Our customers cast and finish shower trays, and two people carry each tray from stack to bench to transport rack.
They want one operator to do it with a floor-standing pneumatic lifting manipulator: a column, an arm and a vacuum tool.

1. Volume is 60 a year. Build cost should stay under EUR 20,000, bought parts included.
2. We are a steel fabricator with a general machine shop. We can pay for welding and drilling jigs, but not for casting or moulding tools.
3. Rated load is 110 kg. Trays weigh 40 kg or more, measure up to 900 x 1,600 mm, and have a flat top face with a waste recess near the middle. The vacuum grip needs the usual twofold holding reserve.
4. It must pick up trays with their top face 150 to 1,400 mm above the floor and their centre 0.8 to 2.7 m from the column's axis, and turn round the column without limit.
5. It must turn a tray from level to upright within 20 s, stand it on rack floors up to 700 mm high, and move it straight for the last 350 mm.
6. It must lift the rated load at 0.2 m/s or more and stay at height when the operator lets go.
7. Parked, it must not move under a 70 N push on the handles.
8. Grip, lift and tilt controls must lie 0.7 to 1.8 m above the floor at every pick-up height.
9. The only supply is compressed air: 6.5 to 8 bar, 800 l/min, G1/2. There is no electricity.
10. If the air fails, the tray must come down slowly with a warning. A hanging tray must not be releasable by mistake.
11. The floor is C25 concrete, 250 mm thick. Floor space is 650 x 650 mm and the ceiling is at 4.2 m.
12. No single lift during installation may exceed 150 kg.
13. The air is full of grinding dust.

# The design

**What hangs, how far out**

1. *Load cases.* The tray weighs 1,079 N. I allow 78 kg for the tool, 44 kg for the forearm and 31 kg for the elbow. With the arm straight and the tray slid fully out, the column sees about 8.7 kN m and the elbow about 4.1 kN m. These masses are estimates.

2. *A rigid arm, not a rope.* A hoist on a jib is cheaper, but a rope cannot hold a tray whose centre lies up to 547 mm from the suspension axis, nor tilt it. An overhead gantry needs steelwork in the customer's hall. I choose a column, a lifting link and a folding forearm.

3. *Two nearly equal lengths.* The link is 1,375 mm, the elbow offset 180 and the forearm 1,695. At the lowest link angle of 34 degrees the reach is 1,375 cos 34 + 180 + 1,695 = 3,015 mm. Folded by 163 degrees, the swivel axis comes in to 500 to 580 mm. A one-piece arm with the tool at its end could not serve both 0.8 and 2.7 m.

4. *Pivot at 2,800 mm.* The cup faces hang 2,000 mm below the elbow pin. From -34 to +33 degrees they travel from 31 to 1,549 mm above the floor.

**Making 110 kg float**

5. *Parallelogram.* A second link 165 mm below the first keeps the elbow upright, so the load's distance beyond the elbow adds nothing to the lifting moment. That link carries a large force instead: (110 x 2.42 + 78 x 1.875) x 9.81 / 0.165 = 25 kN from tray and tool with the arm level, and 30 kN at its lowest. It is therefore a pair of 54 x 12 flat bars. The upper link is a 114.3 x 8 tube.

6. *Two cylinders.* Holding 110 kg takes about 4,070 N m. One cylinder on a 250 mm lever at 6.5 bar would need a bore of 179 mm with no margin, and below the link only 138 mm is free between the lower bars. Two of 140 bore, one pushing and one pulling, give (15,394 + 14,590) mm2 x 0.1 N/mm2 x 0.25 m = 750 N m per bar. So 5.4 bar holds the load, and 6.5 bar gives about 4,860 N m. Lever and load moment fall together away from level. The caps are ordered 130 wide and pass the bars with 4 mm a side.

7. *Staying put.* A pilot-operated check valve sits directly in each working port, so no tube holds trapped air.

**Turning without winding up the hose**

8. *Column and slew.* The 180 x 8 tube sees about 67 MPa beside its hand hole. Stiffness sizes it: its top tilts by about 5 mrad, or 17 mm at full reach. Two opposed 30216 taper bearings carry a hollow spindle, and a rotary union feeds air through it.

9. *Elbow and swivel.* The elbow turns 300 degrees, so tubes can pass through its hollow spindle. The swivel turns endlessly, so its shaft carries five air passages between O-rings.

10. *Parking brakes.* Springs apply them and air frees them, so they hold without supply. Two pads at friction 0.35 give 2 x 0.35 x 4,000 N x 0.170 m = 476 N m at the slew, 378 at the elbow and 55 at the swivel.

**Gripping, sliding and tilting a tray**

11. *Four cups beside and behind the waste recess.* The tray's centre lies 63 mm beyond the outer pair. These two pull 1,079 x 193 / 130 = 1,602 N together, and the inner pair presses. A cup seals 162 mm across and holds 1,650 N at -80 kPa, against 801 N.

12. *Slide.* The cup leg hangs from a profile rail under the beam and travels 433 mm, with a shock absorber at each end.

13. *Screw jack for the tilt.* Level is the worst angle: 1,079 N x 0.292 m = 315 N m, about 325 with the cup carrier, or 6.5 kN on the 50 mm lever. An air cylinder for that at 6 bar needs a bore near 117 mm, and the leg is 54 x 34 inside. An air motor with a Tr14 x 3 screw fits. It pulls 7.1 kN, and its 4.4 degree lead locks itself without air.

14. *Handle.* Control stations, lift levers and stop knobs sit at two heights, and the whole handle slides up 500 mm for work near the floor. A single stop knob would stand at 1,885 mm when a tray is at 1,400, so a second one in series sits level with the lower lift lever, at 1.65 m.

**When the air goes away**

15. *Vacuum reserve.* The beam is welded shut and stores 3.4 l, which saves a tank.

16. *Sinking.* Below 4.8 bar of supply, relief valves let a loaded arm down with a whistle, at an estimated 37 mm/s: 41 s for the full lift.

17. *Release.* It takes two hands, and works only when pressure in the lower cylinder has fallen below 3.6 bar. A hanging 40 kg tray keeps about 4.2 bar there.

**Sixty a year from plate, tube and bar**

- Frames: laser-cut S355 and S235 plate with sawn tube, welded in jigs. The cost aim and the ban on casting tools decide this. Holes that must line up are machined after welding.
- Slew, elbow and swivel housings: turned from hollow bar. The slew and elbow seats are ground after welding, because weld heat moves them.
- Spindles, swivel shaft and main pins: 42CrMo4, turned or bright bar, then ground.
- Brake discs: stainless 420, laser cut and ground.
- Gooseneck and handle bow: bent tube.
- Calipers and sliders: aluminium bar.
- Bought: cylinders, bearings, rails, air motor and screw, valves, cups, enclosures.
- Dust: shaft seals at the slew, elbow and swivel, sealed link bearings, bellows on the rods.

**Tubes through the arm**

- One 8 mm and four 4 mm lines run along the link, up the elbow spindle, through the forearm and across the swivel. A sixth tube leaves at the elbow for its brake.
- The conduit's slack for the lift lies in sideways bights at both ends of the link.

**Order of assembly and service**

1. Anchor the column and plumb it on its nuts.
2. Bolt on the slew unit, then the head.
3. Pin on the links, then the cylinders.
4. Fit the elbow and lower the forearm into it from above.
5. Bolt on the swivel and hang the tool from one pin; level it with two screws.
6. Fit rail, carriage with jack, cups, handle, cabinets and hoses.
7. Leak test, set balance pressure and drift, and check the tilt limits.

For service, grease nipples feed slew, elbow and swivel. The rotary union's hose is reached through the column's hand hole.

**Check against the brief**

| Need | Verdict |
|---|---|
| Cost | Not costed; served by plate and tube weldments, bought air parts and the beam as tank. Priced parts and shop hours have to be added up against EUR 20,000 |
| Tooling | Met: jigs only |
| 110 kg | Lifting force met by calculation: 5.4 of 6.5 bar. Each lift stresses the forearm's root seam by 54 MPa; its fatigue life has to be worked out |
| Twofold grip | Level and at rest 2.06 at -80 kPa, but missed with the tray 10 mm farther out: 1,650 / (1,079 x 203 / 260) = 1.96. The cup arms must reach nearer the tray's centre; upright needs friction of 0.33, to be tested |
| Heights | Met: 31 to 1,549 mm |
| Radius | Met: the swivel axis reaches from 580 to 3,015 mm at the worst link angles; endless slew |
| Tilt in 20 s | To be tested; 100 mm at 115 rpm x 3 mm takes 17.4 s |
| Rack floor 700 mm | Met: lower edge of a 900 mm tray reaches 856 mm |
| Straight 350 mm | Met: 433 mm, square to the upright tray's face |
| 0.2 m/s | To be tested; 12 deg/s gives 0.24 m/s at the ends |
| Stays at height | To be tested |
| 70 N parked | Sideways met by calculation: the swivel is weakest, 82 N at the grips. Up and down missed: 70 N x 1.375 / 0.25 = 385 N squeezes the trapped air by about 4 mm with the arm level, some 20 mm at the tool, and by twice that at the top, where the air columns are twice as long. A latch on the column must hold the parked tool; its place and strength have to be worked out |
| Controls | Met: about 0.82 to 1.65 m |
| Air only | Met: lifting alone draws 30,000 mm2 x 52 mm/s at 6.4 bar absolute, about 600 of 800 l/min; full speed at 6.5 bar to be tested |
| Air failure, release | To be tested |
| Floor, ceiling | Met: 550 mm square, 3.79 m; the worst anchor pulls about 12 kN, or 1.1 MPa on its bond 170 mm deep, where mortar capsules usually allow about 3 |
| Lift of 150 kg | Met: column weldment about 132 kg; whole machine about 470 kg |
| Dust | To be tested |

Margins still too thin:
- The tilt drive has only about 9% in hand, on an assumed screw friction, and the motor can start with 10 kN on a screw rated at 7. A stronger motor and screw have to be chosen.
- The cylinders' pivot bearings have little static reserve if the arm stalls at full pressure: 15,394 mm2 x 0.8 N/mm2 / 2 = 6.2 kN each. Larger ones have to be sized.

Risks that must go:
- If a tray breaks away, trapped air still raises the tool, by an estimated 0.2 to 0.4 m. An oil damper on the upper link must run nearly free at lifting speed and lock above it, as the lost tray leaves 1,484 N m and a rated lift has little to spare: 790 at 6.5 bar, but only 75 for each 0.1 bar that the overload valve allows above 5.4; its size, locking speed and drag on normal lifts have to be worked out.
- The load regulator would still lift well over 110 kg, and a rating plate can't prevent that. A valve that senses the lower cylinder must vent the up line just above the 5.4 bar of the rated load; its setting has to be tested.

To the buyer: the model that follows still lacks the latch, the damper and the overload valve. All three hold up its release for production, as do the cup arms, the tilt drive and the pivot bearings.

design.py (build123d, millimetres) builds the pieces and their assembly, and ends with product, the parts list, where each made piece names the folder of its shop programs. Its other words: bodies: what moves as one, the first standing still; joins: how the copies of a body hold; joints: a tree, each at 0 in the pose drawn; stops: copies that meet at the end of a range; loops: pins that close a linkage; couples: gears, screws, belts and cables; followers: pushed along until they touch; springs: their two ends; cables: drawn only; order: each copy with the way it comes from, and how far; show: about six seconds of the product at work; stands: false if it is held, hung or bolted down; mounted: what a wall, door or bench holds; carries: the load of its use; yearly: how many are made in a year; spec: the ratings, loads, sizes and flows of such a product; drives: what moves each axis; tools: tool points with their payload; unit: two parts of one bought reducer or screw. Part 1 of 7:

FILE: design.py
"""Pneumatic balancing manipulator on a column, with a four-cup vacuum tool for shower trays."""

import functools
import math
from collections import namedtuple

from build123d import *


LIFT, ELBOW, TOOL_TURN, BASE_TURN = -9, 121.5, -76, 48
LIFT_LOW, LIFT_HIGH = -34, 33  # 1500 mm of lift
ELBOW_SWING = 150  # 300 degrees, set off by the peg to 163 one way and 137 the other; at 164 the forearm would meet the lowered link
TILT = 90

# Fits
PRESS, BALL_PRESS, SLIP, WELD_GAP, SIDE_PLAY, LEAD_IN = 0.04, 0.03, 0.02, 0.3, 0.5, 0.5
PITCH = {3: 0.5, 4: 0.7, 5: 0.8, 6: 1, 8: 1.25, 10: 1.5, 12: 1.75, 16: 2, 20: 2.5}
CLEAR = {3: 3.4, 4: 4.5, 5: 5.5, 6: 6.6, 8: 9, 10: 11, 12: 13.5, 16: 17.5, 20: 22}
SOCKET_HEAD = {3: 5.5, 4: 7, 5: 8.5, 6: 10, 8: 13, 10: 16, 12: 18}
FLATS = {5: 8, 6: 10, 8: 13, 10: 16, 12: 18, 16: 24, 20: 30}
NUT_H = {6: 5.2, 8: 6.8, 10: 8.4, 12: 10.8, 16: 14.8, 20: 18}
SHOULDER_SCREW = {12: (18, 9, 6, 10, 16), 16: (24, 11, 8, 12, 18)}  # ISO 7379: head, its height, key, thread, its length
NYLOC = {8: (12.2, 9.2), 10: (15, 11.4), 12: (16.9, 14.4)}  # ISO 7040: collar, height
G14, G14_PITCH, G12, G12_PITCH = 13.16, 1.337, 20.96, 1.814  # ISO 228 G1/4 and G1/2
R18, R18_PITCH, R18_CORE = 9.73, 0.907, 8.8  # ISO 7 R1/8, which seals on its coated thread

# Base and column
BASE_W, BASE_T, BASE_Z, ANCHOR_PITCH, BASE_INLET_R = 550, 20, 30, 470, 215
ANCHOR_OUT, ANCHOR_DEPTH = 90, 170
GUSSETS, GUSSET_W, GUSSET_H, GUSSET_T = 8, 150, 240, 10
COLUMN_D, COLUMN_WALL = 180, 8
INLET_Z, HAND_HOLE, HAND_HOLE_Z, SUPPLY_R, SUPPLY_CLIP_Z = 1840, (56, 100), 1925, 122, 150
FLANGE_Z, FLANGE_D, FLANGE_T, FLANGE_PCD, FLANGE_BOLTS, SLEW_FLANGE_T = 2115, 260, 15, 228, 8, 14.5

# Slew unit; heights from the floor
SLEW_D, SLEW_TOP, NIPPLE_Z = 188, 2278, 2165
SLEW_SPIGOT, SLEW_BORE, SLEW_BOTTOM = 162, 125, 1985
SLEW_SEATS, SLEW_END, SLEW_THREAD, AIR_BORE = (2230, 2075), 2027, 21, 19.15
SLEW_SEAL, SLEW_PILOT, SLEW_PCD, SLEW_SCREWS = (130, 160, 12), 60, 100, 8
DOWEL, DOWEL_ANGLE = 8, 22.5
LID_T, LID_PCD = 4, 151
UNION_NUT, UNION_GAP = (20, 30, 10), 3  # the rotary union hangs from the spindle alone, clear of the lid
DISC_T, SLEW_DISC_D, SLEW_DISC_PCD, DISC_SCREWS = 5, 370, 174, 6
DISC_SLEEVE, DISC_SLEEVE_L = {6: 8, 5: 7}, 6  # each disc floats on sleeves round its screws, so that both pads grip

# Taper roller bearings, ISO 355: bore, outside, width, cone width, cup width
TAPER = {30216: (80, 140, 28.25, 26, 22), 30212: (60, 110, 23.75, 22, 19), 30210: (50, 90, 21.75, 20, 17), 32008: (40, 68, 19, 19, 14.5)}
CONE_CORNER = {30216: 2.5, 30212: 2, 30210: 1.5, 32008: 1}  # ISO 355: the corner between a cone's bore and its back face
SLEW_FILLET, ELBOW_FILLET = 2, 1.5  # at the spindles' loaded shoulders, inside the cones' corners
LOCKNUT = {80: (105, 15, 2), 50: (70, 11, 1.5), 40: (58, 9, 1.5)}  # DIN 981: outside, height, pitch

# Brake calipers and their cylinders, which have the faces of ISO 21287; x runs outward from the middle of the pads
Brake = namedtuple("Brake", "width nose throat back fix screw pad bore side length pitch bolt rod")
ARM_BRAKE = Brake(width=78, nose=36, throat=38, back=58, fix=46, screw=8, pad=28, bore=63, side=75.5, length=90, pitch=56.5, bolt=6, rod=16)
TOOL_BRAKE = Brake(width=56, nose=24, throat=30, back=52, fix=41, screw=6, pad=22, bore=40, side=54, length=58, pitch=38, bolt=5, rod=12)
CALIPER_H, CALIPER_FIX_PITCH, BRAKE_LUG_T = 36, 18, 20
CALIPER_SET = 2  # the fixing holes are so much wider than their screws, so that a caliper can be centred on its disc
PAD_T, PAD_STUD, PAD_GAP = 4, 5.5, 0.5
# Two pads of friction 0.35 hold 476 N m at the slew and 378 at the elbow with 4000 N, and 55 at the swivel with 1100 N.
# That is 146 and 223 N at the tool; from 0.5 m/s at full reach the rated load stops in 0.19 m.
SLEW_PAD_R, ELBOW_PAD_Y, SWIVEL_PAD_R = 170, 124, 71

# Head
FOOT_Z, FOOT_T, FOOT_L, FOOT_W = 2290, 25, 204, 254
HEAD_TOP, HEAD_HALF, PIVOT_Z = 3100, 120, 2800
CHEEK_T, CHEEK_BEND, CHEEK_FLANGE, CHEEK_LOW, CHEEK_HIGH = 6, 11, 35, 190, 138
BACK_W, BACK_H, BACK_T = 196, 640, 8
CROWN_X, CROWN_T, CROWN_GAP = (-22, 50), 10, 45  # the upper cylinder's fork and tubes swing in the gap under the crown
TRUNNION_RISE, TRUNNION_D, TRUNNION_PITCH, TRUNNION_T = 250, 35, 42, 18
TRUNNION_SHOULDER = (25, 8)  # the pin is stout, to run square in its bearings, and steps down to touch their inner rings only
TRUNNION_BEARING = (20, 42, 16)  # 3004, double row
ADJUSTER_W, ADJUSTER_T, ADJUSTER_LOCK, ADJUSTER_LOCK_D = 60, 15, -102, 16
ADJUSTER_WASHER = (8.4, 23, 4)  # DIN 6340
TRIM_Z, TRIM_X, TRIM_OUT, TRIM_PRONG, TRIM_LUG_T = 2668, 35, 11, 20, 25
TRIM_BAR = (153, 26)  # inside the cheek, from flange to flange
STOP_ARM, STOP_Y, GUIDE_X, GUIDE_Z = 152, 104, -148, 2568
GUIDE_D, GUIDE_FLATS, GUIDE_JOURNAL, BRACKET_T = 43, 30, 25, 25  # with its nuts set for a shorter lift, the stop carries the vented arm
GUIDE_PLAY = 1.2
STOP_ROD_L, STOP_BUFFER_H, STOP_WASHER = 370, 25, (17, 30, 3)
STOP_STUD_D, STOP_STUD_OVER, STOP_PIN = 35, 7, (16, 50)  # the stud is welded into both of the link's walls

# Parallelogram
LINK_L, LINK_GAP, LINK_D, LINK_WALL, LINK_OVER, CAP_T = 1375, 165, 114.3, 8, 46, 3
HUB_D, HUB_L, SPACER_D = 76, 164, 38
PIVOT_BEARING = (30, 62, 25)  # sealed spherical roller bearing
BAR_H, BAR_T, BAR_Y, BRIDGE_X, BRIDGE_L = 54, 12, 69, -1130, 150
HORN_X, HORN_RISE, HORN_T, HORN_Y, HORN_R = -875, 210, 10, 14.6, 30  # the rise keeps the lower cylinder's tube under the lower bars
HORN_CLIP_X, HORN_HOLES = 40, [(10, 74), (70, 74)]
WASHER_T, PIN_THREAD, EYE_SHIM = 7, 16, (20, 28, 2)
CONDUIT_D, CLIPS, CLIP_ANGLE, CLIP_R = 18, (-1130, -530, -260), 24, 96
HEAD_BIGHT, ELBOW_BIGHT = 98, 92  # the conduit's slack for the lift lies sideways between the links

# Lift cylinders; lengths from the rear pivot
CYL_BORE, CYL_ROD = 140, 32  # ISO 3320
CYL_D, CYL_TIE_D, CYL_FORK = 146, 12, 50
CYL_EYE_D = 54
CYL_H, CYL_W, CYL_CORNER = 148, 130, 13  # the caps' corners pass between the lower bars
CYL_REAR, CYL_FRONT, CYL_CAP, CYL_NOSE = 120, 558, 28, 590
CYL_SHUT, CYL_STROKE = 730, 290  # the pistons bottom once the stop rod's buffers have given 3 mm
CYL_TAP_Y = 34  # each cap has an R1/8 tap on either side of its port
BOOT_D, BOOT_SEAT, BOOT_END = 58, 578, 67
AIR_MPA = 0.7
# Rod ends, ISO 12240-4: ball width, eye width, eye, ball, centre to end, thread length, neck, flats, hexagon
ROD_END = {20: (25, 18, 46, 34.9, 77, 33, 27.5, 30, 10), 16: (21, 15, 38, 28.6, 64, 28, 22, 22, 8)}

# Elbow; from the upper link's pin
ELBOW_X, ELBOW_HALF, ELBOW_T, ELBOW_FRONT = -180, 85, 12, -88
WEB_X, WEB_T, SADDLE_T, SADDLE_W, SHELF_T, SHELVES = -86, 12, 15, 140, 20, (20, -20)
SADDLE_SCREWS = [(y, z) for y in (-55, 55) for z in (72, -58)]
SADDLE_PIN, SADDLE_PIN_Z = 20, 66  # the saddle turns on it when it is set plumb
PLUMB_X, PLUMB_Z = -93, -82
ELBOW_D, ELBOW_TOP, ELBOW_BOTTOM, ELBOW_BORE, ELBOW_THREAD = 128, 95, -62, 80, 18
ELBOW_SEATS, ELBOW_END, ELBOW_SEAL, ELBOW_GLAND = (59, -30), -80, (75, 110, 10), (-20, -112)
ELBOW_LOW_SEAL, SEAL_SLEEVE_L, ELBOW_NIPPLE_Z, NIPPLE_WAY = (65, 90, 10), 12, -22, 16
ELBOW_DISC_Z, ELBOW_DISC_D, ELBOW_DISC_PCD = 100, 300, 100
DISC_HUB, SHRINK = (76, 116, 10), 0.08  # shrunk on, it holds 770 N m
COVER_T, COVER_BEND, COVER_SPACER, COVER_SCREWS = 1.5, 3, 6, [(0, -40), (-45, 81.5), (45, 81.5)]  # angle from the front, height
COVER_HALF, COVER_TOP, COVER_NOSE, COVER_TAIL, COVER_SLOPE = 78, 94, -115, -45, 23
BUMPER_X, BUMPER_W, BUMPER_Z, BUMPER_H, BUMPER_T, BUMPER_LIP, BUMPER_PITCH, BUMPER_FIX = -4, 76, 50, 70, 5, 30, 44, 16

# Forearm
FOREARM_L, FOREARM_Z, ROOT_TOP, HOSE_BORE = 1695, 174, 240, 25
WELL_D, WELL_Z, WELL_WAY = 40, 156, 32  # the tubes are drawn in through the spindle's open top
BOX_W, BOX_H, BOX_WALL, BOX_END, NOTCH_X, NOTCH_R = 80, 100, 5, 925, 838, 9
BOX_START, BOX_BEVEL = 20, 4  # the grooves of the root seam
GOOSE_D, GOOSE_WALL, GOOSE_R, GOOSE_START, GOOSE_END, OUTLET_Z = 88.9, 4, 400, 847, -505, -470
PEG_D, PEG_H, PEG_Z, PEG_LUG, PEG_BUFFER = 25, 130, 80, (70, 80, 3), (24.5, 40, 40)

# Swivel; heights from its top flange
SWIVEL_Z, SWIVEL_FLANGE, SWIVEL_FLANGE_T, SWIVEL_PCD, SWIVEL_SCREWS, NECK_FLANGE_T = -580, 136, 24, 116, 6, 8
SWIVEL_D, SWIVEL_L, SWIVEL_DISC_D, SWIVEL_DISC_PCD = 92, 138, 164, 80
SWIVEL_SEATS, SWIVEL_PILOT, SWIVEL_RELIEF = (-33, -111), 80, -16.5  # the pilot's recess admits the locknut's socket
SWIVEL_BORE, GALLERY_D, GALLERY_W, GALLERY_RAMP = 40.4, 42, 4.6, 2  # the O-rings, squeezed 12%, pass clear of the ports' edges
PASSAGES, PASSAGE_Z, PASSAGE_PITCH = 5, -46, 12.5
PASSAGE_R, PASSAGE_TURN, PASSAGE_PLUG, GROOVE_D = 11, 90, 10, 36
SWIVEL_SEAL, SWIVEL_NIPPLE_TURN, GREASE_WAY = (52, 68, 8), 215, 2.5
PORT_STAGGER = 20  # room for a spanner
PORT_TURN, COLLAR_D, COLLAR_Z, OUTLETS_Z = -95, SWIVEL_SEAL[0], -168, -157
STEM_D, NECK_D, CROSS_BOLT_Z = 35, 50, -195

# Tool frame; from the swivel's top flange, x along the beam
HANGER_Z, HANGER_T, HANGER_L, HANGER_W, LUG_T, HANG_Z, LEVEL_X = -226, 10, 172, 96, 8, -298, 70
LEVEL_PAD = (30, 48, 10)
LUG_LOCK, RATING_PLATE, RATING_X = (-24, 6), (50, 30, 0.8), -120
STAND_T, STAND_Y, STAND_SCREWS = 6, (-82, -34), [(-16, -68), (16, -68)]
POST_W, POST_WALL, POST_X, POST_END, ARM_Z, ARM_END = 70, 5, -443, -1078, -313, 85
BEAM_W, BEAM_H, BEAM_WALL, BEAM_TOP, BEAM_END = 60, 90, 5, -712, 460
HOSE_CLIP_X, HOSE_CLIP_OUT = -268, 30
CLIP_STUD = (6.5, 1, 5, 10)  # ISO 13918 PT: flange, its height, thread, length; it leaves the beam's wall whole
FENDER_H, FENDER_T, FENDER_PITCH = 180, 8, 140
RAIL_W, RAIL_H, RAIL_PITCH, RAIL_SCREWS = 20, 17.5, 60, 10  # profile rail 20, ISO 12090
RAIL_GAP, RAIL_STOP, RAIL_BUFFER_T = 3, (40, 22), 4  # each rail ends short of its welded stops, and so do the carriage's blocks
BEAM_PORT_X = -360  # the welded-shut beam is the vacuum reserve, 3.4 l
BLOCK_L, BLOCK_W, BLOCK_H, BLOCK_HOLES, BLOCK_PITCH = 78, 44, 30, (36, 32), 114  # the inner screws' heads clear the leg's 3 mm fillet by 1.9
DAMPER_D, DAMPER_L, DAMPER_STROKE, DAMPER_Y, DAMPER_NOSE = 20, 75, 15, 64, 25  # 131 kg at 0.5 m/s bring 16 J, or 1.1 kN over the stroke
DAMPER_PAD, DAMPER_BRACKET, DAMPER_FIX, STRIKER = (40, 56, 10), (42, 56, 20), 40, (66, 25, 20)

# Cabinets
CABINET_W, CABINET_H, CABINET_WALL, DOOR_DEPTH, CABINET_FIX = 280, 360, 1.2, 18, (170, 280)
HEAD_BOX_DEPTH, HEAD_BOX_Y, TOOL_BOX_DEPTH, TOOL_BOX_X, TOOL_BOX_Z, STRUT_W, STRUT_T = 140, 282, 180, -315, -258, 30, 12
VALVE_PLATE, VALVE_PLATE_Z, VALVE_FIX, VALVE_H, VALVE_GRID = (240, 320, 8), 4.5, 76, 36, (60, 90)
HEAD_VALVES = {"Air filter": (-80, -70), "Supply monitor": (0, -70), "Flow amplifier": (80, -90), "Pilot monitor": (80, 0),
               "Head signal block": (-90, 30), "Pilot shuttle": (15, 20), "Empty regulator": (15, 110), "Load regulator": (80, 90)}
TOOL_VALVES = {name: ((k % 4 - 1.5) * VALVE_GRID[0], (k // 4 - 1) * VALVE_GRID[1]) for k, name in enumerate((
    "Button logic", "Tilt valve", "Supply block", "Tool signal block", "Vacuum vessel", "Grip valve", "Release interlock", "Tilt regulator",
    "Vacuum sensing valve", "Ejector", "Lever logic", "Selector valve"))}
WAY_D, HEAD_WAYS = 40, [(-40, 102), (-40, -130)]  # hose holes through back plate, cabinet and valve plate
FLOOR_GLANDS = [(-105, 115), (-105, 70), (-60, 80), (-60, 35)]
ROOF_GLANDS, GROMMET_HOLE = [(48, 100), (-87, 100)], 12
SIDE_GLAND, GLAND_L, HANGER_MOUTH = (28, 128), 26, (-92, -72, -201)
BEND_GUARD, BACK_PLUGS, BACK_PLUG_HOLE = (27, 45), (250, 330), 8  # the guard's outside and angle; the plugs' pitch
GLAND_D, GUARD_CUFF, CUFF_NIP = 29, (32, 12), 0.4
VENT_AT = (-160, 102)
VACUUM_GAUGE_AT, RESERVE_WAY = (-110, 110), (-25, -169)  # the gauge faces the operator
KEY_AT, KEY_LINKS, KEY_PITCH = (-133, 155), 5, 10
GAUGE_AT, BRAKE_WAY, LOCK_X = (-60, 575), (-40, 60), -104
VALVE_PORTS = [(x, y) for y in (-24, -10) for x in (-21, -7, 7, 21)]

# Push-in fittings by tube size. Straight: thread, its length, flats, hexagon, body, its height, collar, bore. Elbow R1/8: body, axis, reach, bore
PUSH_IN = {10: (G12, 9, 24, 7, 16.8, 21, 3, 7.5), 8: (G14, 7, 16, 5.5, 13.8, 18.5, 2.5, 6)}
PUSH_IN_ELBOW = {8: (15.2, 15, 23, 6), 4: (10.5, 12, 18.5, 2.8)}
SIGNAL_PORT_Y, SENSOR_PORTS = 12.5, (-5, 5)  # the blocking valve's pilot port; the set-down sensor's feed and signal

# Handle
HANDLE_D, HANDLE_WALL, HANDLE_R, HANDLE_X, HANDLE_Y, HANDLE_TOP, HANDLE_END = 20, 2, 55, -608, 270, -550, -1378
GRIP_D, GRIP_TOP, UPRIGHT_X, UPRIGHT_Y, STRIP_T, STRIP_W, BRACE_Z = 27, -614, -543, 184, 5, 26, -1057
HANDLE_LIFT, HANDLE_BLOCK_PITCH, HANDLE_RAIL_SCREWS, RAIL_CLAMP_FIX, RAIL_CLAMP_AXIS = 500, 160, 12, 24, 23
CHANNEL_H, CHANNEL_T, CHANNEL_END = 32, 5, -1066
BRACE_SCREWS, STATION_L, SELECTOR_L, BUTTONS = (-15, 15), 110, 64, (-20, 20)
CLAMP_H, CLAMP_PITCH, CLAMP_Y = 17, 33, 25  # DIN 3015-1 group 3
STATIONS, LEVER_VALVES, SELECTORS, STATION_FIX = (-650, -1268), (-752, -1172), (-935, -1172), 30
RISER, TIES = (-528, 164), (-980, -870)  # where the conduits run up beside the uprights
SPRING_AT, SPRING_SHUT, SPRING_D, SPRING_ROD, SPRING_EYE, SPRING_SPACER = (-468, 58, -1100), 595, 22, 10, (8.1, 18, 10), 8

# Carriage and leg
LEG_X, LEG_D, LEG_W, LEG_WALL, LEG_SLANT = -72, 60, 40, 3, 10
TEE_X, TEE_Z, TEE_OUT, TEE_THREAD, TEE_MOUTH = -6, -885, 20, 20, 24
SLED_X, SLED_W, SLED_T, YOKE_T, YOKE_TOP = (-160, 32), 100, 10, 8, -702
TOGGLE_X, TOGGLE_HOLES, TOGGLE_PIVOT, TOGGLE_REACH = -120, (26, 32), 28, 83
TABLE_Z, TABLE_T, TABLE_L, TABLE_W, SLIDER_GUIDES, GUIDE_T, CLAMP_X = -1050, 8, 370, 112, (110, 160), 10, 140
SLIDER_W, SLIDER_L, SLIDER_Y, SLIDER_Z, SLIDER_TAIL, AXLE_IN = 25, 420, 34, -1087.5, 190, 14
WHEEL_D, WHEEL_W, WHEEL_GAP, CAP_SCREWS = 66, 22, 14, (-6, 6)

# Tilt jack, hidden in the shin; heights from the crank pin, which lies on the shin's axis at both ends of the tilt
CRANK_DROP, TILT_LEVER = 16, 50  # the crank pin under the shin's end; the tilt pin behind and under the crank pin
SCREW_D, SCREW_LEAD, SCREW_TIP, SCREW_COLLAR, SCREW_END = 14, 3, 19, (22, 3), 16  # ISO 2904 Tr14 x 3
JACK_OVERRUN = 3  # the limit valves stop the nut one turn short of the collar and of the washer
JACK_NUT, JACK_NUT_NOSE, PULL_ROD_D, PULL_ROD_BORE = (28, 28), (22, 12), 22, 17
THRUST, THRUST_SEAT = (12, 26, 9), 2.7  # 51101
JACK_BLOCK, JACK_FLOOR, JACK_SKIRT, JACK_TRUNNION, JACK_TRUNNION_IN = (36, 32), 22, 4, 18, 3
COUPLING, COUPLING_PIN, PIN_NIP, COUPLING_PIN_Z, TANG, TANG_SCREW_Z = (22, 24), 3, 0.09, 11, 6, 20
GEARHEAD, MOTOR, MOTOR_FLANGE_T, MOTOR_FIX, MOTOR_PORTS = (32, 58), (27, 120), 4, (29, 25), (-6.5, 6.5)

# Cup carrier; from the lower end of the shin
TILT_Z, TILT_PIN, TILT_BOSS, TILT_BUSH, TILT_LUG_T = -1315, 12, (24.8, 47), (18, 24, 12, 3), 6
FORK_Y, FORK_T, FORK_BRIDGE_X, FORK_BRIDGE_L = 27, 8, -8, 244
KNOB_Y, CARRIER_PAD_Y = 120, 138
CARRIER_W, CARRIER_WALL, CARRIER_X, CARRIER_Z, CARRIER_Y = 30, 4, -73, -11, 150
CUP_ARM_L, CUP_ARM_OVER, CUP_ARM_ANGLE, INNER_CUP = 268, 20, 26, (38, 98)
SLEEVE_D, SLEEVE_BORE, SLEEVE_Z, SLEEVES = 24, 16, -61, (65, 35)
CUP_D, CUP_H, STEM_COLLAR, CUP_VALVE_H = 186, 29, 15, 52
STEM_FLATS, STEM_NUT, STEM_SEAL, CUP_RING, CUP_VALVE_PORT = 17, (22, 6), (7, 13, 1), (13.3, 17, 1.5), 11
MANIFOLD_UP, MANIFOLD_SCREWS, TABLE_WAY = 105, (-28, 28), (-66, -13)
LIMITS_X, LIMIT_LOBE, LIMIT_PLATE = (-4, -75), 20, ((-91, 12), (52, 74))  # the limit valves for level and for upright
LIMIT_BODY, LIMIT_FIX, LIMIT_PORTS = (28, 14, 50), [(-9, -42), (9, -42)], [(-9, -28), (9, -28)]
LIMIT_ROLLER, LIMIT_OUT, LIMIT_TRIP, LIMIT_TRAVEL = 8, 11, 3, 6
TRAY, TRAY_X, GUARD_NIP = (840, 1440, 36), 231, 0.4

# Sizes that follow
BASE_TOP, UNION_Z, CHEEK_Z = BASE_Z + BASE_T, SLEW_BOTTOM + UNION_GAP, FOOT_Z + FOOT_T
CHEEK_H, CROWN_Z = HEAD_TOP - CHEEK_Z, PIVOT_Z + TRUNNION_RISE + CROWN_GAP
CHEEK_LEAN = math.degrees(math.atan2(CHEEK_LOW - CHEEK_HIGH, 2 * CHEEK_H))
JAW_GAP = DISC_T / 2 + PAD_GAP + PAD_T
JAWS = (-JAW_GAP, JAW_GAP)
SWIVEL_DISC_Z = -SWIVEL_L - DISC_SLEEVE_L
ELBOW_OUT = ELBOW_HALF + ELBOW_T
COVER_FRONT = ELBOW_X - ELBOW_D / 2 - COVER_SPACER - COVER_T
COVER_FACET = COVER_HALF - (ELBOW_X - COVER_FRONT) * math.tan(math.pi / 8)
COVER_BACK = [(COVER_TAIL, PLUMB_Z - 20), (PLUMB_X - 8, PLUMB_Z - 20), (PLUMB_X - 8, PLUMB_Z + 8), (ELBOW_FRONT - 1, PLUMB_Z + 8), (ELBOW_FRONT - 1, COVER_TOP)]
NOTCH_H = round(math.sqrt(GOOSE_D ** 2 - (BOX_W - 2 * BOX_WALL) ** 2), 1)
PEG_R = (ELBOW_OUT + BUMPER_T + PEG_BUFFER[1] / 2) / math.sin(math.radians(ELBOW_SWING))
PEG_ANGLE = math.degrees(math.asin((BOX_W / 2 + PEG_LUG[2] + PEG_D / 2) / PEG_R))
SLIDER_OUT = SLIDER_TAIL + SLIDER_GUIDES[0]
SLIDER_STOP = SLIDER_TAIL + SLIDER_GUIDES[1] + GUIDE_T + SOCKET_HEAD[5] / 2
BEAM_BOTTOM, POST_FRONT, POST_BACK = BEAM_TOP - BEAM_H, POST_X + POST_W / 2, POST_X - POST_W / 2
BEAM_Z, RAIL_START = BEAM_TOP - BEAM_H / 2, LEG_X - (BLOCK_PITCH + BLOCK_L) / 2 - RAIL_GAP
RAIL_SPAN, RAIL_X = BEAM_END - RAIL_START, (BEAM_END + RAIL_START) / 2
SLIDE = RAIL_SPAN - BLOCK_PITCH - BLOCK_L - 2 * RAIL_GAP
HANDLE_SPAN, RAIL_CLAMP_Z = HANDLE_LIFT + HANDLE_BLOCK_PITCH + BLOCK_L, CHANNEL_END + (HANDLE_BLOCK_PITCH + BLOCK_L) / 2
RAIL_L, HANDLE_RAIL_L = RAIL_SPAN - 2 * RAIL_GAP, HANDLE_SPAN - 2 * RAIL_GAP
HANDLE_RAIL_Z, CHANNEL_BACK = CHANNEL_END + HANDLE_SPAN / 2, POST_BACK - BLOCK_H - CHANNEL_T
SLED_Z = BEAM_BOTTOM - BLOCK_H - SLED_T
SHIN_L = (TABLE_Z - TABLE_T - TILT_Z) / math.cos(math.radians(LEG_SLANT))
TILT_X = LEG_X - SHIN_L * math.sin(math.radians(LEG_SLANT))
TILT_AT, JACK_STROKE = (-TILT_LEVER, -CRANK_DROP - TILT_LEVER), 2 * TILT_LEVER
NUT_Z = SCREW_TIP + JACK_OVERRUN + JACK_STROKE
LIMIT_Z = LIMIT_LOBE / 2 + LIMIT_OUT - LIMIT_TRIP
JACK_FLOOR_Z = NUT_Z + JACK_NUT[1] + JACK_OVERRUN + SCREW_COLLAR[1] + THRUST[2]
JACK_PIVOT_Z, COUPLING_Z = JACK_FLOOR_Z + JACK_FLOOR / 2, JACK_FLOOR_Z + JACK_FLOOR + THRUST[2]
MOTOR_Z = COUPLING_Z + COUPLING[1] + 3
FORK_BRIDGE_Z = SLEEVE_Z + SLEEVES[1] - LUG_T - CARRIER_W / 2
CYL_PORTS = [(CYL_REAR + CYL_CAP / 2, 1), (CYL_FRONT - CYL_CAP / 2, -1)]
PASSAGE_LEVELS = [PASSAGE_Z - k * PASSAGE_PITCH for k in range(PASSAGES)]
ORING_LEVELS = [PASSAGE_Z - (k - 0.5) * PASSAGE_PITCH for k in range(PASSAGES + 1)]

UP, DOWN, FAR, NEAR, RIGHT, LEFT = (0, 0, 1), (0, 0, -1), (0, 1, 0), (0, -1, 0), (1, 0, 0), (-1, 0, 0)
SIDES = ((-1, NEAR), (1, FAR))
CUT = Mode.SUBTRACT


# ---------------------------------------------------------------- features that many pieces share

def at(x=0, y=0, z=0, to=UP, across=None):
    """A place whose z axis points along "to"."""
    return Plane((x, y, z), across or (FAR if to[0] else RIGHT), to).location


def polar(radius, angle):
    return radius * math.cos(math.radians(angle)), radius * math.sin(math.radians(angle))


def ring_of(pcd, count, start=0):
    return [polar(pcd / 2, start + 360 * k / count) for k in range(count)]


def corners(dx, dy):
    return [(x, y) for x in (-dx / 2, dx / 2) for y in (-dy / 2, dy / 2)]


def rod(d, z0, z1, mode=Mode.ADD):
    with Locations((0, 0, (z0 + z1) / 2)):
        Cylinder(d / 2, abs(z1 - z0), mode=mode)


def block(x, y, z, mode=Mode.ADD):
    """A box; each size is a span (from, to) or a width about zero."""
    spans = [s if isinstance(s, tuple) else (-s / 2, s / 2) for s in (x, y, z)]
    with Locations(tuple((a + b) / 2 for a, b in spans)):
        Box(*(abs(b - a) for a, b in spans), mode=mode)


def hexagon(flats, z0, z1, mode=Mode.ADD):
    extrude(Pos(0, 0, z0) * outline(*ring_of(flats / math.cos(math.pi / 6), 6)), z1 - z0, UP, mode=mode)


def drilled(d, depth):
    """A blind hole down from z = 0, with the drill's point."""
    rod(d, -depth, 0, CUT)
    with Locations((0, 0, -depth - 0.15 * d)):
        Cone(0, d / 2, 0.3 * d, mode=CUT)


def tapped(d, depth):
    drilled(d - PITCH[d], depth + 3 * PITCH[d])
    rod(d, -depth, 0, CUT)


def pipe_port(depth):
    drilled(R18_CORE, depth)
    rod(R18, -8, 0, CUT)


def holes(d, *points):
    with Locations(*points):
        Circle(d / 2, mode=CUT)


def oblong(width, length):
    """A slot along y, or a circle if it is no longer than wide."""
    if length > width:
        SlotOverall(length, width, rotation=90)
    else:
        Circle(width / 2)


def outline(*points, bevel=False):
    """A face through corners (x, y) or (x, y, radius); with bevel, the third number is a chamfer."""
    runs = []
    for before, corner, after in zip(points[-1:] + points[:-1], points, points[1:] + points[:1]):
        p, size = Vector(corner[:2]), corner[2] if len(corner) > 2 else 0
        u, v = (Vector(before[:2]) - p).normalized(), (Vector(after[:2]) - p).normalized()
        half = math.radians(u.get_angle(v)) / 2
        reach = size if bevel else size / math.tan(half)
        crown = p + (u + v).normalized() * (size / math.sin(half) - size) if size and not bevel else None
        runs.append((p + u * reach, crown, p + v * reach))
    edges = []
    for (start, crown, end), following in zip(runs, runs[1:] + runs[:1]):
        if start != end:
            edges.append(Edge.make_line(start, end) if crown is None else Edge.make_three_point_arc(start, crown, end))
        if end != following[0]:
            edges.append(Edge.make_line(end, following[0]))
    return Face(Wire(edges))


def turned(*points):
    """The half section of a round piece, through corners (diameter, z) or (diameter, z, chamfer)."""
    return Plane.XZ * outline(*[(p[0] / 2, *p[1:]) for p in points], bevel=True)


def round_shoulder(shaft, z, radius):
    """A fillet in the corner of the shoulder at z."""
    fillet(shaft.edges().filter_by(GeomType.CIRCLE).filter_by_position(Axis.Z, z - 0.01, z + 0.01).sort_by(SortBy.RADIUS)[0], radius)


def box_section(w, h, wall):
    with BuildSketch() as section:
        RectangleRounded(w, h, 2 * wall)
        RectangleRounded(w - 2 * wall, h - 2 * wall, wall, mode=CUT)
    return section.sketch


@functools.cache
def make_ring(bore, outside, width):
    with BuildPart() as ring:
        rod(outside, 0, width)
        rod(bore, 0, width, CUT)
    return ring.part


# ---------------------------------------------------------------- column and slew unit

def make_base_plate():
    with BuildPart() as plate:
        with BuildSketch():
            RectangleRounded(BASE_W, BASE_W, 35)
            holes(CLEAR[20], *corners(ANCHOR_PITCH, ANCHOR_PITCH))
            holes(40, (0, 0))  # drains the column
            holes(G12, polar(BASE_INLET_R, -45))
        extrude(amount=BASE_T)
    return plate.part


def make_gusset():
    with BuildPart() as gusset:
        with BuildSketch():
            Polygon((50, 0), (GUSSET_W, 0), (GUSSET_W, 15), (18, GUSSET_H), (0, GUSSET_H), (0, 85), align=None)
        extrude(amount=GUSSET_T)
    return gusset.part


def make_column():
    with BuildPart() as column:
        add(make_ring(COLUMN_D - 2 * COLUMN_WALL, COLUMN_D, FLANGE_Z - FLANGE_T - BASE_TOP))
        with Locations(at(z=INLET_Z - BASE_TOP, to=FAR)):
            rod(25, 0, COLUMN_D, CUT)  # M25 x 1.5 for the supply tube's gland
        with BuildSketch(Plane(at(z=HAND_HOLE_Z - BASE_TOP, to=FAR))):
            oblong(*HAND_HOLE)  # to plug the tube into the rotary union
        extrude(amount=COLUMN_D, mode=CUT)
        with Locations(Rot(0, 0, BASE_TURN - 45) * at(z=SUPPLY_CLIP_Z - BASE_TOP, to=RIGHT)):
            rod(6, 0, COLUMN_D, CUT)  # M6 for the tube's clip
    return column.part


def bolted_flange(thickness):
    with BuildPart() as flange:
        with BuildSketch():
            Circle(FLANGE_D / 2)
            holes(SLEW_SPIGOT + WELD_GAP, (0, 0))
            holes(CLEAR[12], *ring_of(FLANGE_PCD, FLANGE_BOLTS))
        extrude(amount=thickness)
    return flange.part


def make_column_flange():
    return bolted_flange(FLANGE_T)


def make_slew_flange():
    return bolted_flange(SLEW_FLANGE_T)


def make_slew_housing():
    seat, seal = TAPER[30216][1] - PRESS, SLEW_SEAL[1]
    top, shoulder = SLEW_TOP - SLEW_BOTTOM, FLANGE_Z + SLEW_FLANGE_T - SLEW_BOTTOM
    upper, lower = (z - SLEW_BOTTOM for z in SLEW_SEATS)
    with BuildPart() as housing:
        revolve(turned((seat, 0, 1), (SLEW_SPIGOT, 0, 1), (SLEW_SPIGOT, shoulder), (SLEW_D, shoulder), (SLEW_D, top, 1), (seal, top, 1),
                       (seal, top - SLEW_SEAL[2]), (seat, top - SLEW_SEAL[2], 1), (seat, upper), (SLEW_BORE, upper), (SLEW_BORE, lower), (seat, lower)))
        with Locations(*[(x, y, top) for x, y in ring_of(SLEW_DISC_PCD, DISC_SCREWS)]):
            tapped(6, 12)
        with Locations(*[at(x, y, 0, DOWN) for x, y in ring_of(LID_PCD, 4)]):
            tapped(5, 10)
        with Locations(at(z=NIPPLE_Z - SLEW_BOTTOM, to=NEAR)):
            rod(6, 0, SLEW_D, CUT)  # M6 for the grease nipple
    return housing.part


def make_slew_spindle():
    d, _, width, cone, _ = TAPER[30216]
    head, air = SLEW_SEAL[0], AIR_BORE
    shoulder, face, thread = SLEW_SEATS[0] + width - SLEW_END, FOOT_Z - SLEW_END, SLEW_THREAD
    with BuildPart() as spindle:
        revolve(turned((air, 0), (d, 0, 1.5), (d, thread), (d - 3, thread), (d - 3, thread + 4), (d, thread + 4), (d, shoulder - cone - 2),
                       (d + PRESS, shoulder - cone), (d + PRESS, shoulder), (head, shoulder, 1),
                       (head, face, 1), (SLEW_PILOT - 0.05, face), (SLEW_PILOT - 0.05, face + FOOT_T, 1), (air, face + FOOT_T)))
        round_shoulder(spindle, shoulder, SLEW_FILLET)
        with Locations(at(), at(z=face + FOOT_T, to=DOWN)):
            rod(G12, 0, 16, CUT)
        with Locations(*[(x, y, face) for x, y in ring_of(SLEW_PCD, SLEW_SCREWS)]):
            tapped(12, 18)
        with Locations(*[(x, y, face) for x, y in ring_of(SLEW_PCD, 2, DOWEL_ANGLE)]):
            drilled(DOWEL - PRESS, 16)
    return spindle.part


def make_slew_lid():
    """The rotary union's nut floats in its hexagon, which only keeps the union's body from turning."""
    across = (UNION_NUT[1] + 2 * SIDE_PLAY) / math.cos(math.pi / 6)
    with BuildPart() as lid:
        with BuildSketch():
            Circle(SLEW_SPIGOT / 2 - 0.25)
            add(outline(*[(x, y, 1) for x, y in ring_of(across, 6)]), mode=CUT)
            holes(CLEAR[5], *ring_of(LID_PCD, 4))
        extrude(amount=LID_T)
    return lid.part


def brake_disc(d, bore, pcd, screw, count):
    with BuildPart() as disc:
        with BuildSketch():
            Circle(d / 2)
            holes(bore, (0, 0))
            holes(DISC_SLEEVE[screw] + 0.1, *ring_of(pcd, count))
        extrude(amount=DISC_T)
    return disc.part


def make_slew_disc():
    return brake_disc(SLEW_DISC_D, SLEW_SEAL[0] + 4, SLEW_DISC_PCD, 6, DISC_SCREWS)


def make_elbow_disc():
    return brake_disc(ELBOW_DISC_D, DISC_HUB[0] + 2, ELBOW_DISC_PCD, 6, DISC_SCREWS)


def make_swivel_disc():
    """Spent grease from the seal's lip drops through its wide bore."""
    return brake_disc(SWIVEL_DISC_D, COLLAR_D + 10, SWIVEL_DISC_PCD, 5, 4)


def caliper_body(brake):
    with BuildPart() as caliper:
        block((-brake.nose, brake.back), brake.width, CALIPER_H)
        block((-brake.nose, brake.throat - JAW_GAP), brake.width, JAWS, CUT)
        with Locations(at(brake.throat - JAW_GAP, to=FAR)):
            rod(2 * JAW_GAP, -brake.width, brake.width, CUT)
        rod(brake.rod + 1, -CALIPER_H, 0, CUT)
        rod(6, 0, CALIPER_H, CUT)  # M6 for the fixed pad
        with Locations(*corners(brake.pitch, brake.pitch)):
            rod(brake.bolt, -CALIPER_H, 0, CUT)
        with Locations(*[at(brake.fix, s * brake.width / 2, k * CALIPER_FIX_PITCH / 2, to) for s, to in SIDES for k in (-1, 1)]):
            tapped(brake.screw, 2 * brake.screw + 1)
    return caliper.part


def make_caliper():
    return caliper_body(ARM_BRAKE)


def make_swivel_caliper():
    return caliper_body(TOOL_BRAKE)


# ---------------------------------------------------------------- head

def make_head_foot():
    x, y = FOOT_L / 2, FOOT_W / 2
    with BuildPart() as foot:
        with BuildSketch():
            add(outline((-x, -y, 10), (x, -y, 10), (x, y, 10), (-x - 50, y, 12), (-x - 50, y - 30, 12), (-x, y - 60, 10)))
            holes(SLEW_PILOT, (0, 0))
            holes(CLEAR[12], *ring_of(SLEW_PCD, SLEW_SCREWS))
            holes(DOWEL + SLIP, *ring_of(SLEW_PCD, 2, DOWEL_ANGLE))
        extrude(amount=FOOT_T)
    return foot.part


def make_head_cheek():
    """A tapered channel: y runs up it, and its flanges point along +z, into the head."""
    pivot, bend = PIVOT_Z - CHEEK_Z, CHEEK_BEND + CHEEK_T
    low, high = CHEEK_LOW / 2 - bend, CHEEK_HIGH / 2 - bend
    flange = outline((0, 0), (bend, 0, bend), (bend, CHEEK_FLANGE), (CHEEK_BEND, CHEEK_FLANGE), (CHEEK_BEND, CHEEK_T, CHEEK_BEND), (0, CHEEK_T))
    with BuildPart() as cheek:
        extrude(Pos(low, 0) * Rot(0, 0, CHEEK_LEAN) * (Plane.XZ * flange), -math.hypot(CHEEK_H, low - high))
        mirror(about=Plane.YZ)
        with BuildSketch():
            Polygon((-low, 0), (low, 0), (high, CHEEK_H), (-high, CHEEK_H), align=None)
            holes(PIVOT_BEARING[0], (0, pivot))
            holes(SPACER_D + 10, (0, pivot - LINK_GAP))  # room for the drift adjustment
            holes(8, (0, pivot + ADJUSTER_LOCK))
            with Locations(*[(k * (TRIM_X + TRIM_PRONG / 2), TRIM_Z - CHEEK_Z) for k in (-1, 1)]):
                Rectangle(TRIM_PRONG + 2 * WELD_GAP, TRIM_LUG_T + 2 * WELD_GAP, mode=CUT)
            with Locations((0, pivot - TRUNNION_RISE), (0, pivot + TRUNNION_RISE)):
                holes(36, (0, 0))
                holes(6, *corners(TRUNNION_PITCH, TRUNNION_PITCH))
            with Locations((-12, 36)):
                RectangleRounded(92, 14, 3, mode=CUT)
                holes(7, (-15, 26), (15, 26))
        extrude(amount=CHEEK_T)
    return cheek.part


def make_head_back():
    """The head's tension flange: welded to both cheeks and, right across, to the foot."""
    half = BACK_W / 2
    with BuildPart() as back:
        with BuildSketch():
            add(outline((-half, 0), (half, 0), (half, BACK_H, 8), (-half, BACK_H, 8)))
            with Locations((0, HEAD_BOX_Y)):
                holes(6, *corners(*CABINET_FIX))
                holes(25, HEAD_WAYS[0])  # M25 x 1.5 for the conduit
                holes(WAY_D, HEAD_WAYS[1])
            holes(G14, GAUGE_AT)
            holes(GROMMET_HOLE, BRAKE_WAY)
        extrude(amount=BACK_T)
    return back.part


def make_head_crown():
    with BuildPart() as crown:
        block(CROWN_X, 2 * (HEAD_HALF - CHEEK_T), (0, CROWN_T))
        rod(G12, 0, CROWN_T, CUT)
    return crown.part


def make_slew_brake_lug():
    """Stands on the foot's rear edge and reaches over the disc; y = 0 is the middle of the disc."""
    low = FOOT_Z - SLEW_TOP - DISC_T / 2
    throat, back = SLEW_PAD_R + ARM_BRAKE.throat - 5, SLEW_PAD_R + ARM_BRAKE.back
    with BuildPart() as lug:
        with BuildSketch():
            add(outline((FOOT_L / 2, low), (throat, low, 4), (throat, -CALIPER_H / 2 - 2, 3), (back, -CALIPER_H / 2 - 2, 3), (back, low + FOOT_T, 10),
                        (FOOT_L / 2, low + FOOT_T)))
            holes(ARM_BRAKE.screw + CALIPER_SET, *[(SLEW_PAD_R + ARM_BRAKE.fix, k * CALIPER_FIX_PITCH / 2) for k in (-1, 1)])
        extrude(amount=BRAKE_LUG_T)
    return lug.part


def make_trim_lug():
    """A bar, welded to web and flanges inside the cheek, whose two prongs stand out through slots: no seam lies under a nut or in the adjuster's way."""
    half, tip = TRIM_BAR[0] / 2, CHEEK_T + TRIM_OUT + 13
    side = [(half, -TRIM_BAR[1]), (half, 0, CHEEK_BEND + 1), (TRIM_X + TRIM_PRONG, 0), (TRIM_X + TRIM_PRONG, tip, 3), (TRIM_X, tip, 3), (TRIM_X, 0)]
    with BuildPart() as lug:
        with BuildSketch():
            add(outline(*side, *[(-x, *rest) for x, *rest in side[::-1]]))
        extrude(amount=TRIM_LUG_T)
        with Locations(at(0, CHEEK_T + TRIM_OUT, TRIM_LUG_T / 2, RIGHT)):
            rod(12, -half, half, CUT)
    return lug.part


def make_adjuster_plate():
    half = ADJUSTER_W / 2
    with BuildPart() as plate:
        with BuildSketch():
            add(outline((-half, 0), (-half, -LINK_GAP - half, 10), (half, -LINK_GAP - half, 10), (half, 0)))
            Circle(half)
            holes(PIVOT_BEARING[0], (0, 0), (0, -LINK_GAP))
            holes(ADJUSTER_LOCK_D, (0, ADJUSTER_LOCK))  # wide, so that the plate can swing under its lock screw
        extrude(amount=ADJUSTER_T)
    return plate.part

def make_trunnion_housing():
    _, outside, width = TRUNNION_BEARING
    with BuildPart() as housing:
        with BuildSketch():
            Circle(outside / 2 + 4)
            for angle in (45, -45):
                SlotCenterToCenter(TRUNNION_PITCH * math.sqrt(2), 16, rotation=angle)
            holes(outside - 5, (0, 0))
            holes(CLEAR[6], *corners(TRUNNION_PITCH, TRUNNION_PITCH))
        extrude(amount=TRUNNION_T)
        rod(outside - BALL_PRESS, 0, width, CUT)
        chamfer(housing.faces().sort_by(Axis.Z)[0].inner_wires().sort_by(SortBy.LENGTH)[-1].edges(), LEAD_IN)
    return housing.part


def make_trunnion_pin():
    journal, end = TRUNNION_BEARING[0], HEAD_HALF + TRUNNION_BEARING[2]
    shoulder, step = TRUNNION_SHOULDER[0], HEAD_HALF - TRUNNION_SHOULDER[1]
    with BuildPart() as pin:
        revolve(turned((0, 0), (TRUNNION_D - SLIP, 0), (TRUNNION_D - SLIP, step, 1), (shoulder, step), (shoulder, HEAD_HALF, LEAD_IN),
                       (journal, HEAD_HALF), (journal, end, 1), (0, end)))
        mirror(about=Plane.XY)
    return pin.part


def make_stop_bracket():
    with BuildPart() as bracket:
        with BuildSketch():
            add(outline((-24, -28, 5), (98, -28, 3), (98, 44, 3), (-24, 44, 5)))
            holes(GUIDE_JOURNAL, (0, 0))
            holes(6, (62, -14), (62, 30))
        extrude(amount=BRACKET_T)
    return bracket.part


def make_stop_guide():
    """Turns in the bracket; the stop rod slides through its head, and the buffers land on its flats."""
    head = HEAD_HALF - STOP_Y
    end = head + BRACKET_T + GUIDE_PLAY
    with BuildPart() as guide:
        revolve(turned((0, -head), (GUIDE_D, -head, 1), (GUIDE_D, head, 1), (GUIDE_JOURNAL - 0.1, head), (GUIDE_JOURNAL - 0.1, end, LEAD_IN), (0, end)))
        block(GUIDE_FLATS, 2 * GUIDE_D, (-head, end), Mode.INTERSECT)
        with Locations(at(to=RIGHT)):
            rod(16.5, -GUIDE_D, GUIDE_D, CUT)
        with Locations((0, 0, end)):
            tapped(6, 8)
    return guide.part


# ---------------------------------------------------------------- parallelogram

def make_link_tube():
    with BuildPart() as tube:
        with Locations(at(x=LINK_OVER, to=LEFT)):
            add(make_ring(LINK_D - 2 * LINK_WALL, LINK_D, LINK_L + 2 * LINK_OVER))
        with Locations(at(to=FAR), at(x=-LINK_L, to=FAR)):
            rod(HUB_D + WELD_GAP, -LINK_D, LINK_D, CUT)
        with Locations(at(x=-STOP_ARM, to=NEAR)):
            rod(STOP_STUD_D + WELD_GAP, -LINK_D, LINK_D, CUT)
        with Locations(*[Rot(-CLIP_ANGLE, 0, 0) * at(x=x, to=DOWN) for x in CLIPS]):
            rod(6, 0, LINK_D, CUT)
    return tube.part


def make_link_cap():
    return make_ring(6, LINK_D - 5, CAP_T)  # vented


def make_hub():
    seat, shoulder, end = PIVOT_BEARING[1] - PRESS, HUB_L / 2 - PIVOT_BEARING[2], HUB_L / 2
    with BuildPart() as hub:
        revolve(turned((54, 0), (HUB_D, 0), (HUB_D, end, 1), (seat, end, 1), (seat, shoulder), (54, shoulder)))
        mirror(about=Plane.XY)
    return hub.part


def horn(*edge, small_holes=()):
    """A plate that stands on the link tube; x = 0 is the rod pin."""
    root = math.sqrt((LINK_D / 2) ** 2 - HORN_Y ** 2)
    with BuildPart() as plate:
        with BuildSketch():
            add(outline((-12, root), (95, root), *edge))
            with Locations((0, HORN_RISE)):
                Circle(HORN_R)
            holes(20, (0, HORN_RISE))
            for spot in small_holes:
                holes(6, spot)
        extrude(amount=HORN_T)
    return plate.part


def make_upper_horn():
    return horn((86, 130, 120), (23, HORN_RISE + 19), (-28, HORN_RISE - 10), (12, 95, 45))


def make_lower_horn():
    return horn((95, 125, 60), (23, HORN_RISE + 19), (-28, HORN_RISE - 10), (-12, 140, 45),
                small_holes=[*HORN_HOLES, (HORN_CLIP_X, polar(CLIP_R, CLIP_ANGLE)[0])])


def make_stop_stud():
    """The shank of the eye's shoulder screw fits its bore and seats on the floor, so that no thread is bent."""
    (d, shank), ball = STOP_PIN, ROD_END[16][0]
    *_, screw, length = SHOULDER_SCREW[d]
    tail, face = -LINK_D / 2 - STOP_STUD_OVER, STOP_Y - ball / 2
    floor = face + ball + SIDE_PLAY - shank
    with BuildPart() as stud:
        revolve(turned((0, tail), (STOP_STUD_D, tail, 1), (STOP_STUD_D, face, 4), (d, face, LEAD_IN), (d, floor), (0, floor)))
        with Locations((0, 0, floor)):
            tapped(screw, length + 2 * PITCH[screw])
    return stud.part


def make_lower_bar():
    with BuildPart() as bar:
        with BuildSketch():
            Rectangle(LINK_L, BAR_H, align=(Align.MAX, Align.CENTER))
            holes(HUB_D, (0, 0), (-LINK_L, 0))
            holes(11, (BRIDGE_X, 10))
        extrude(amount=BAR_T)
    return bar.part


def make_bar_bridge():
    x = BRIDGE_L / 2
    with BuildPart() as bridge:
        with BuildSketch():
            add(outline((-x, -BAR_Y), (x, -BAR_Y), (x - 45, 0, 70), (x, BAR_Y), (-x, BAR_Y), (45 - x, 0, 70)))
        extrude(amount=LUG_T)
    return bridge.part


def tapped_pin(d, grip):
    """A little shorter than what it goes through, so that its end washers clamp."""
    end = grip / 2 - SIDE_PLAY
    with BuildPart() as pin:
        rod(d - SLIP, -end, end)
        chamfer(pin.edges().filter_by(GeomType.CIRCLE), 1)
        with Locations(at(z=end), at(z=-end, to=DOWN)):
            tapped(8, PIN_THREAD)
    return pin.part


def make_head_pin():
    return tapped_pin(PIVOT_BEARING[0], 2 * (HEAD_HALF + ADJUSTER_T))


def make_elbow_pin():
    return tapped_pin(PIVOT_BEARING[0], 2 * ELBOW_OUT)


def make_rod_pin():
    return tapped_pin(20, 2 * (HORN_Y + HORN_T))


def end_washer(d):
    with BuildPart() as washer:
        revolve(turned((CLEAR[8], 0), (d, 0, LEAD_IN), (d, WASHER_T, 1.5), (17.92, WASHER_T), (CLEAR[8], WASHER_T - 4.46)))  # seat for ISO 10642 M8
    return washer.part


def make_pivot_washer():
    return end_washer(46)


def make_rod_washer():
    return end_washer(38)


def spacer(bore, outside, length):
    with BuildPart() as sleeve:
        revolve(turned((bore, 0, LEAD_IN), (outside, 0, 0.3), (outside, length, 0.3), (bore, length, LEAD_IN)))
    return sleeve.part


def make_hub_spacer():
    return spacer(PIVOT_BEARING[0] + 1, SPACER_D, HUB_L - 2 * PIVOT_BEARING[2])


def make_main_spacer():
    """This and the other side spacers are faced to suit their weldment."""
    return spacer(PIVOT_BEARING[0] + 1, SPACER_D, HEAD_HALF - CHEEK_T - HUB_L / 2)


def make_adjuster_spacer():
    return spacer(PIVOT_BEARING[0] + 1, SPACER_D, HEAD_HALF - HUB_L / 2)


def make_elbow_spacer():
    return spacer(PIVOT_BEARING[0] + 1, SPACER_D, ELBOW_HALF - HUB_L / 2)


# ---------------------------------------------------------------- elbow

COVER_FIX = [Rot(0, 0, angle) * at(-ELBOW_D / 2, 0, z, LEFT) for angle, z in COVER_SCREWS]


def make_elbow_cheek():
    with BuildPart() as cheek:
        with BuildSketch():
            add(outline((ELBOW_FRONT, ELBOW_TOP, 3), (ELBOW_FRONT, PLUMB_Z + 26, 8), (PLUMB_X - 12, PLUMB_Z + 12, 8), (PLUMB_X - 12, PLUMB_Z - 18, 10),
                        (-62, -112, 25),
                        (-36, -LINK_GAP - 14), (38, -LINK_GAP - 5), (45, -45, 200), (38, ELBOW_TOP, 6)))
            with Locations((0, -LINK_GAP)):
                Circle(39)
            holes(PIVOT_BEARING[0], (0, 0), (0, -LINK_GAP))
            holes(12, (PLUMB_X, PLUMB_Z))
            holes(6, (-45, -44))
            holes(8, *[(BUMPER_X + k * BUMPER_PITCH / 2, BUMPER_Z + BUMPER_FIX) for k in (-1, 1)])
        extrude(amount=ELBOW_T)
    return cheek.part


def make_elbow_web():
    tongue, hip, low = 48, PLUMB_Z - 16, ELBOW_GLAND[1] - 24
    with BuildPart() as web:
        with BuildSketch():
            add(outline((-ELBOW_HALF, 90), (-ELBOW_HALF, hip), (-tongue - 20, hip), (-tongue, low, 10), (tongue, low, 10), (tongue + 20, hip),
                        (ELBOW_HALF, hip), (ELBOW_HALF, 90)))
            holes(15, *SADDLE_SCREWS)  # wide, so that the plumb screws can shift the saddle
            holes(SADDLE_PIN + SLIP, (0, SADDLE_PIN_Z))
            holes(25, ELBOW_GLAND)  # M25 x 1.5 for the conduit
        extrude(amount=WEB_T)
    return web.part


def make_elbow_saddle():
    with BuildPart() as saddle:
        with BuildSketch():
            RectangleRounded(SADDLE_W, 184, 3)
            holes(12, *SADDLE_SCREWS)
            holes(SADDLE_PIN - PRESS, (0, SADDLE_PIN_Z))
        extrude(amount=SADDLE_T)
    return saddle.part


def make_elbow_shelf():
    with BuildPart() as shelf:
        block((25, WEB_X - SADDLE_T - ELBOW_X), ELBOW_D, (0, SHELF_T))
        rod(ELBOW_D, 0, SHELF_T, CUT)
    return shelf.part


def make_elbow_housing():
    upper, lower = TAPER[30212][1] - PRESS, TAPER[30210][1] - PRESS
    with BuildPart() as housing:
        revolve(turned((lower, ELBOW_BOTTOM, 1), (ELBOW_D, ELBOW_BOTTOM, 1), (ELBOW_D, ELBOW_TOP, 1), (upper, ELBOW_TOP, 1), (upper, ELBOW_SEATS[0]),
                       (98, ELBOW_SEATS[0]),
                       (98, ELBOW_SEATS[0] - 40), (ELBOW_BORE, ELBOW_SEATS[0] - 49), (ELBOW_BORE, ELBOW_SEATS[1]), (lower, ELBOW_SEATS[1])))
        with Locations(COVER_FIX[0]):
            tapped(5, 10)
        with Locations(*COVER_FIX[1:]):
            rod(5, -12, 0, CUT)
        with Locations(at(z=ELBOW_NIPPLE_Z, to=FAR)):
            rod(6, 0, ELBOW_D, CUT)  # M6 for the grease nipple
    return housing.part


def make_elbow_brake_lug():
    middle, back = ELBOW_DISC_Z + DISC_T / 2, ELBOW_PAD_Y + ARM_BRAKE.back
    with BuildPart() as lug:
        with BuildSketch():
            add(outline((ELBOW_OUT, 45), (back, middle - 24, 8), (back, middle + CALIPER_H / 2, 3), (130, middle + CALIPER_H / 2, 3), (130, 90, 4),
                        (ELBOW_OUT, 90)))
            holes(ARM_BRAKE.screw + CALIPER_SET, *[(ELBOW_PAD_Y + ARM_BRAKE.fix, middle + k * CALIPER_FIX_PITCH / 2) for k in (-1, 1)])
        extrude(amount=BRAKE_LUG_T)
    return lug.part


def make_elbow_stop():
    """An angle on each cheek, which the forearm's peg meets."""
    t, lip = BUMPER_T, BUMPER_LIP
    with BuildPart() as stop:
        extrude(Plane.YZ * outline((0, 0), (BUMPER_H, 0, 2 * t), (BUMPER_H, lip), (BUMPER_H - t, lip), (BUMPER_H - t, t, t), (0, t)), BUMPER_W / 2, both=True)
        with Locations((-BUMPER_PITCH / 2, BUMPER_FIX), (BUMPER_PITCH / 2, BUMPER_FIX)):
            rod(CLEAR[8], 0, t, CUT)
        fillet(stop.edges().filter_by(Axis.Z).group_by(Axis.Y)[0], 10)
    return stop.part


def cover_edge(x):
    return COVER_NOSE - (x - COVER_FRONT - COVER_T) * math.tan(math.radians(COVER_SLOPE))
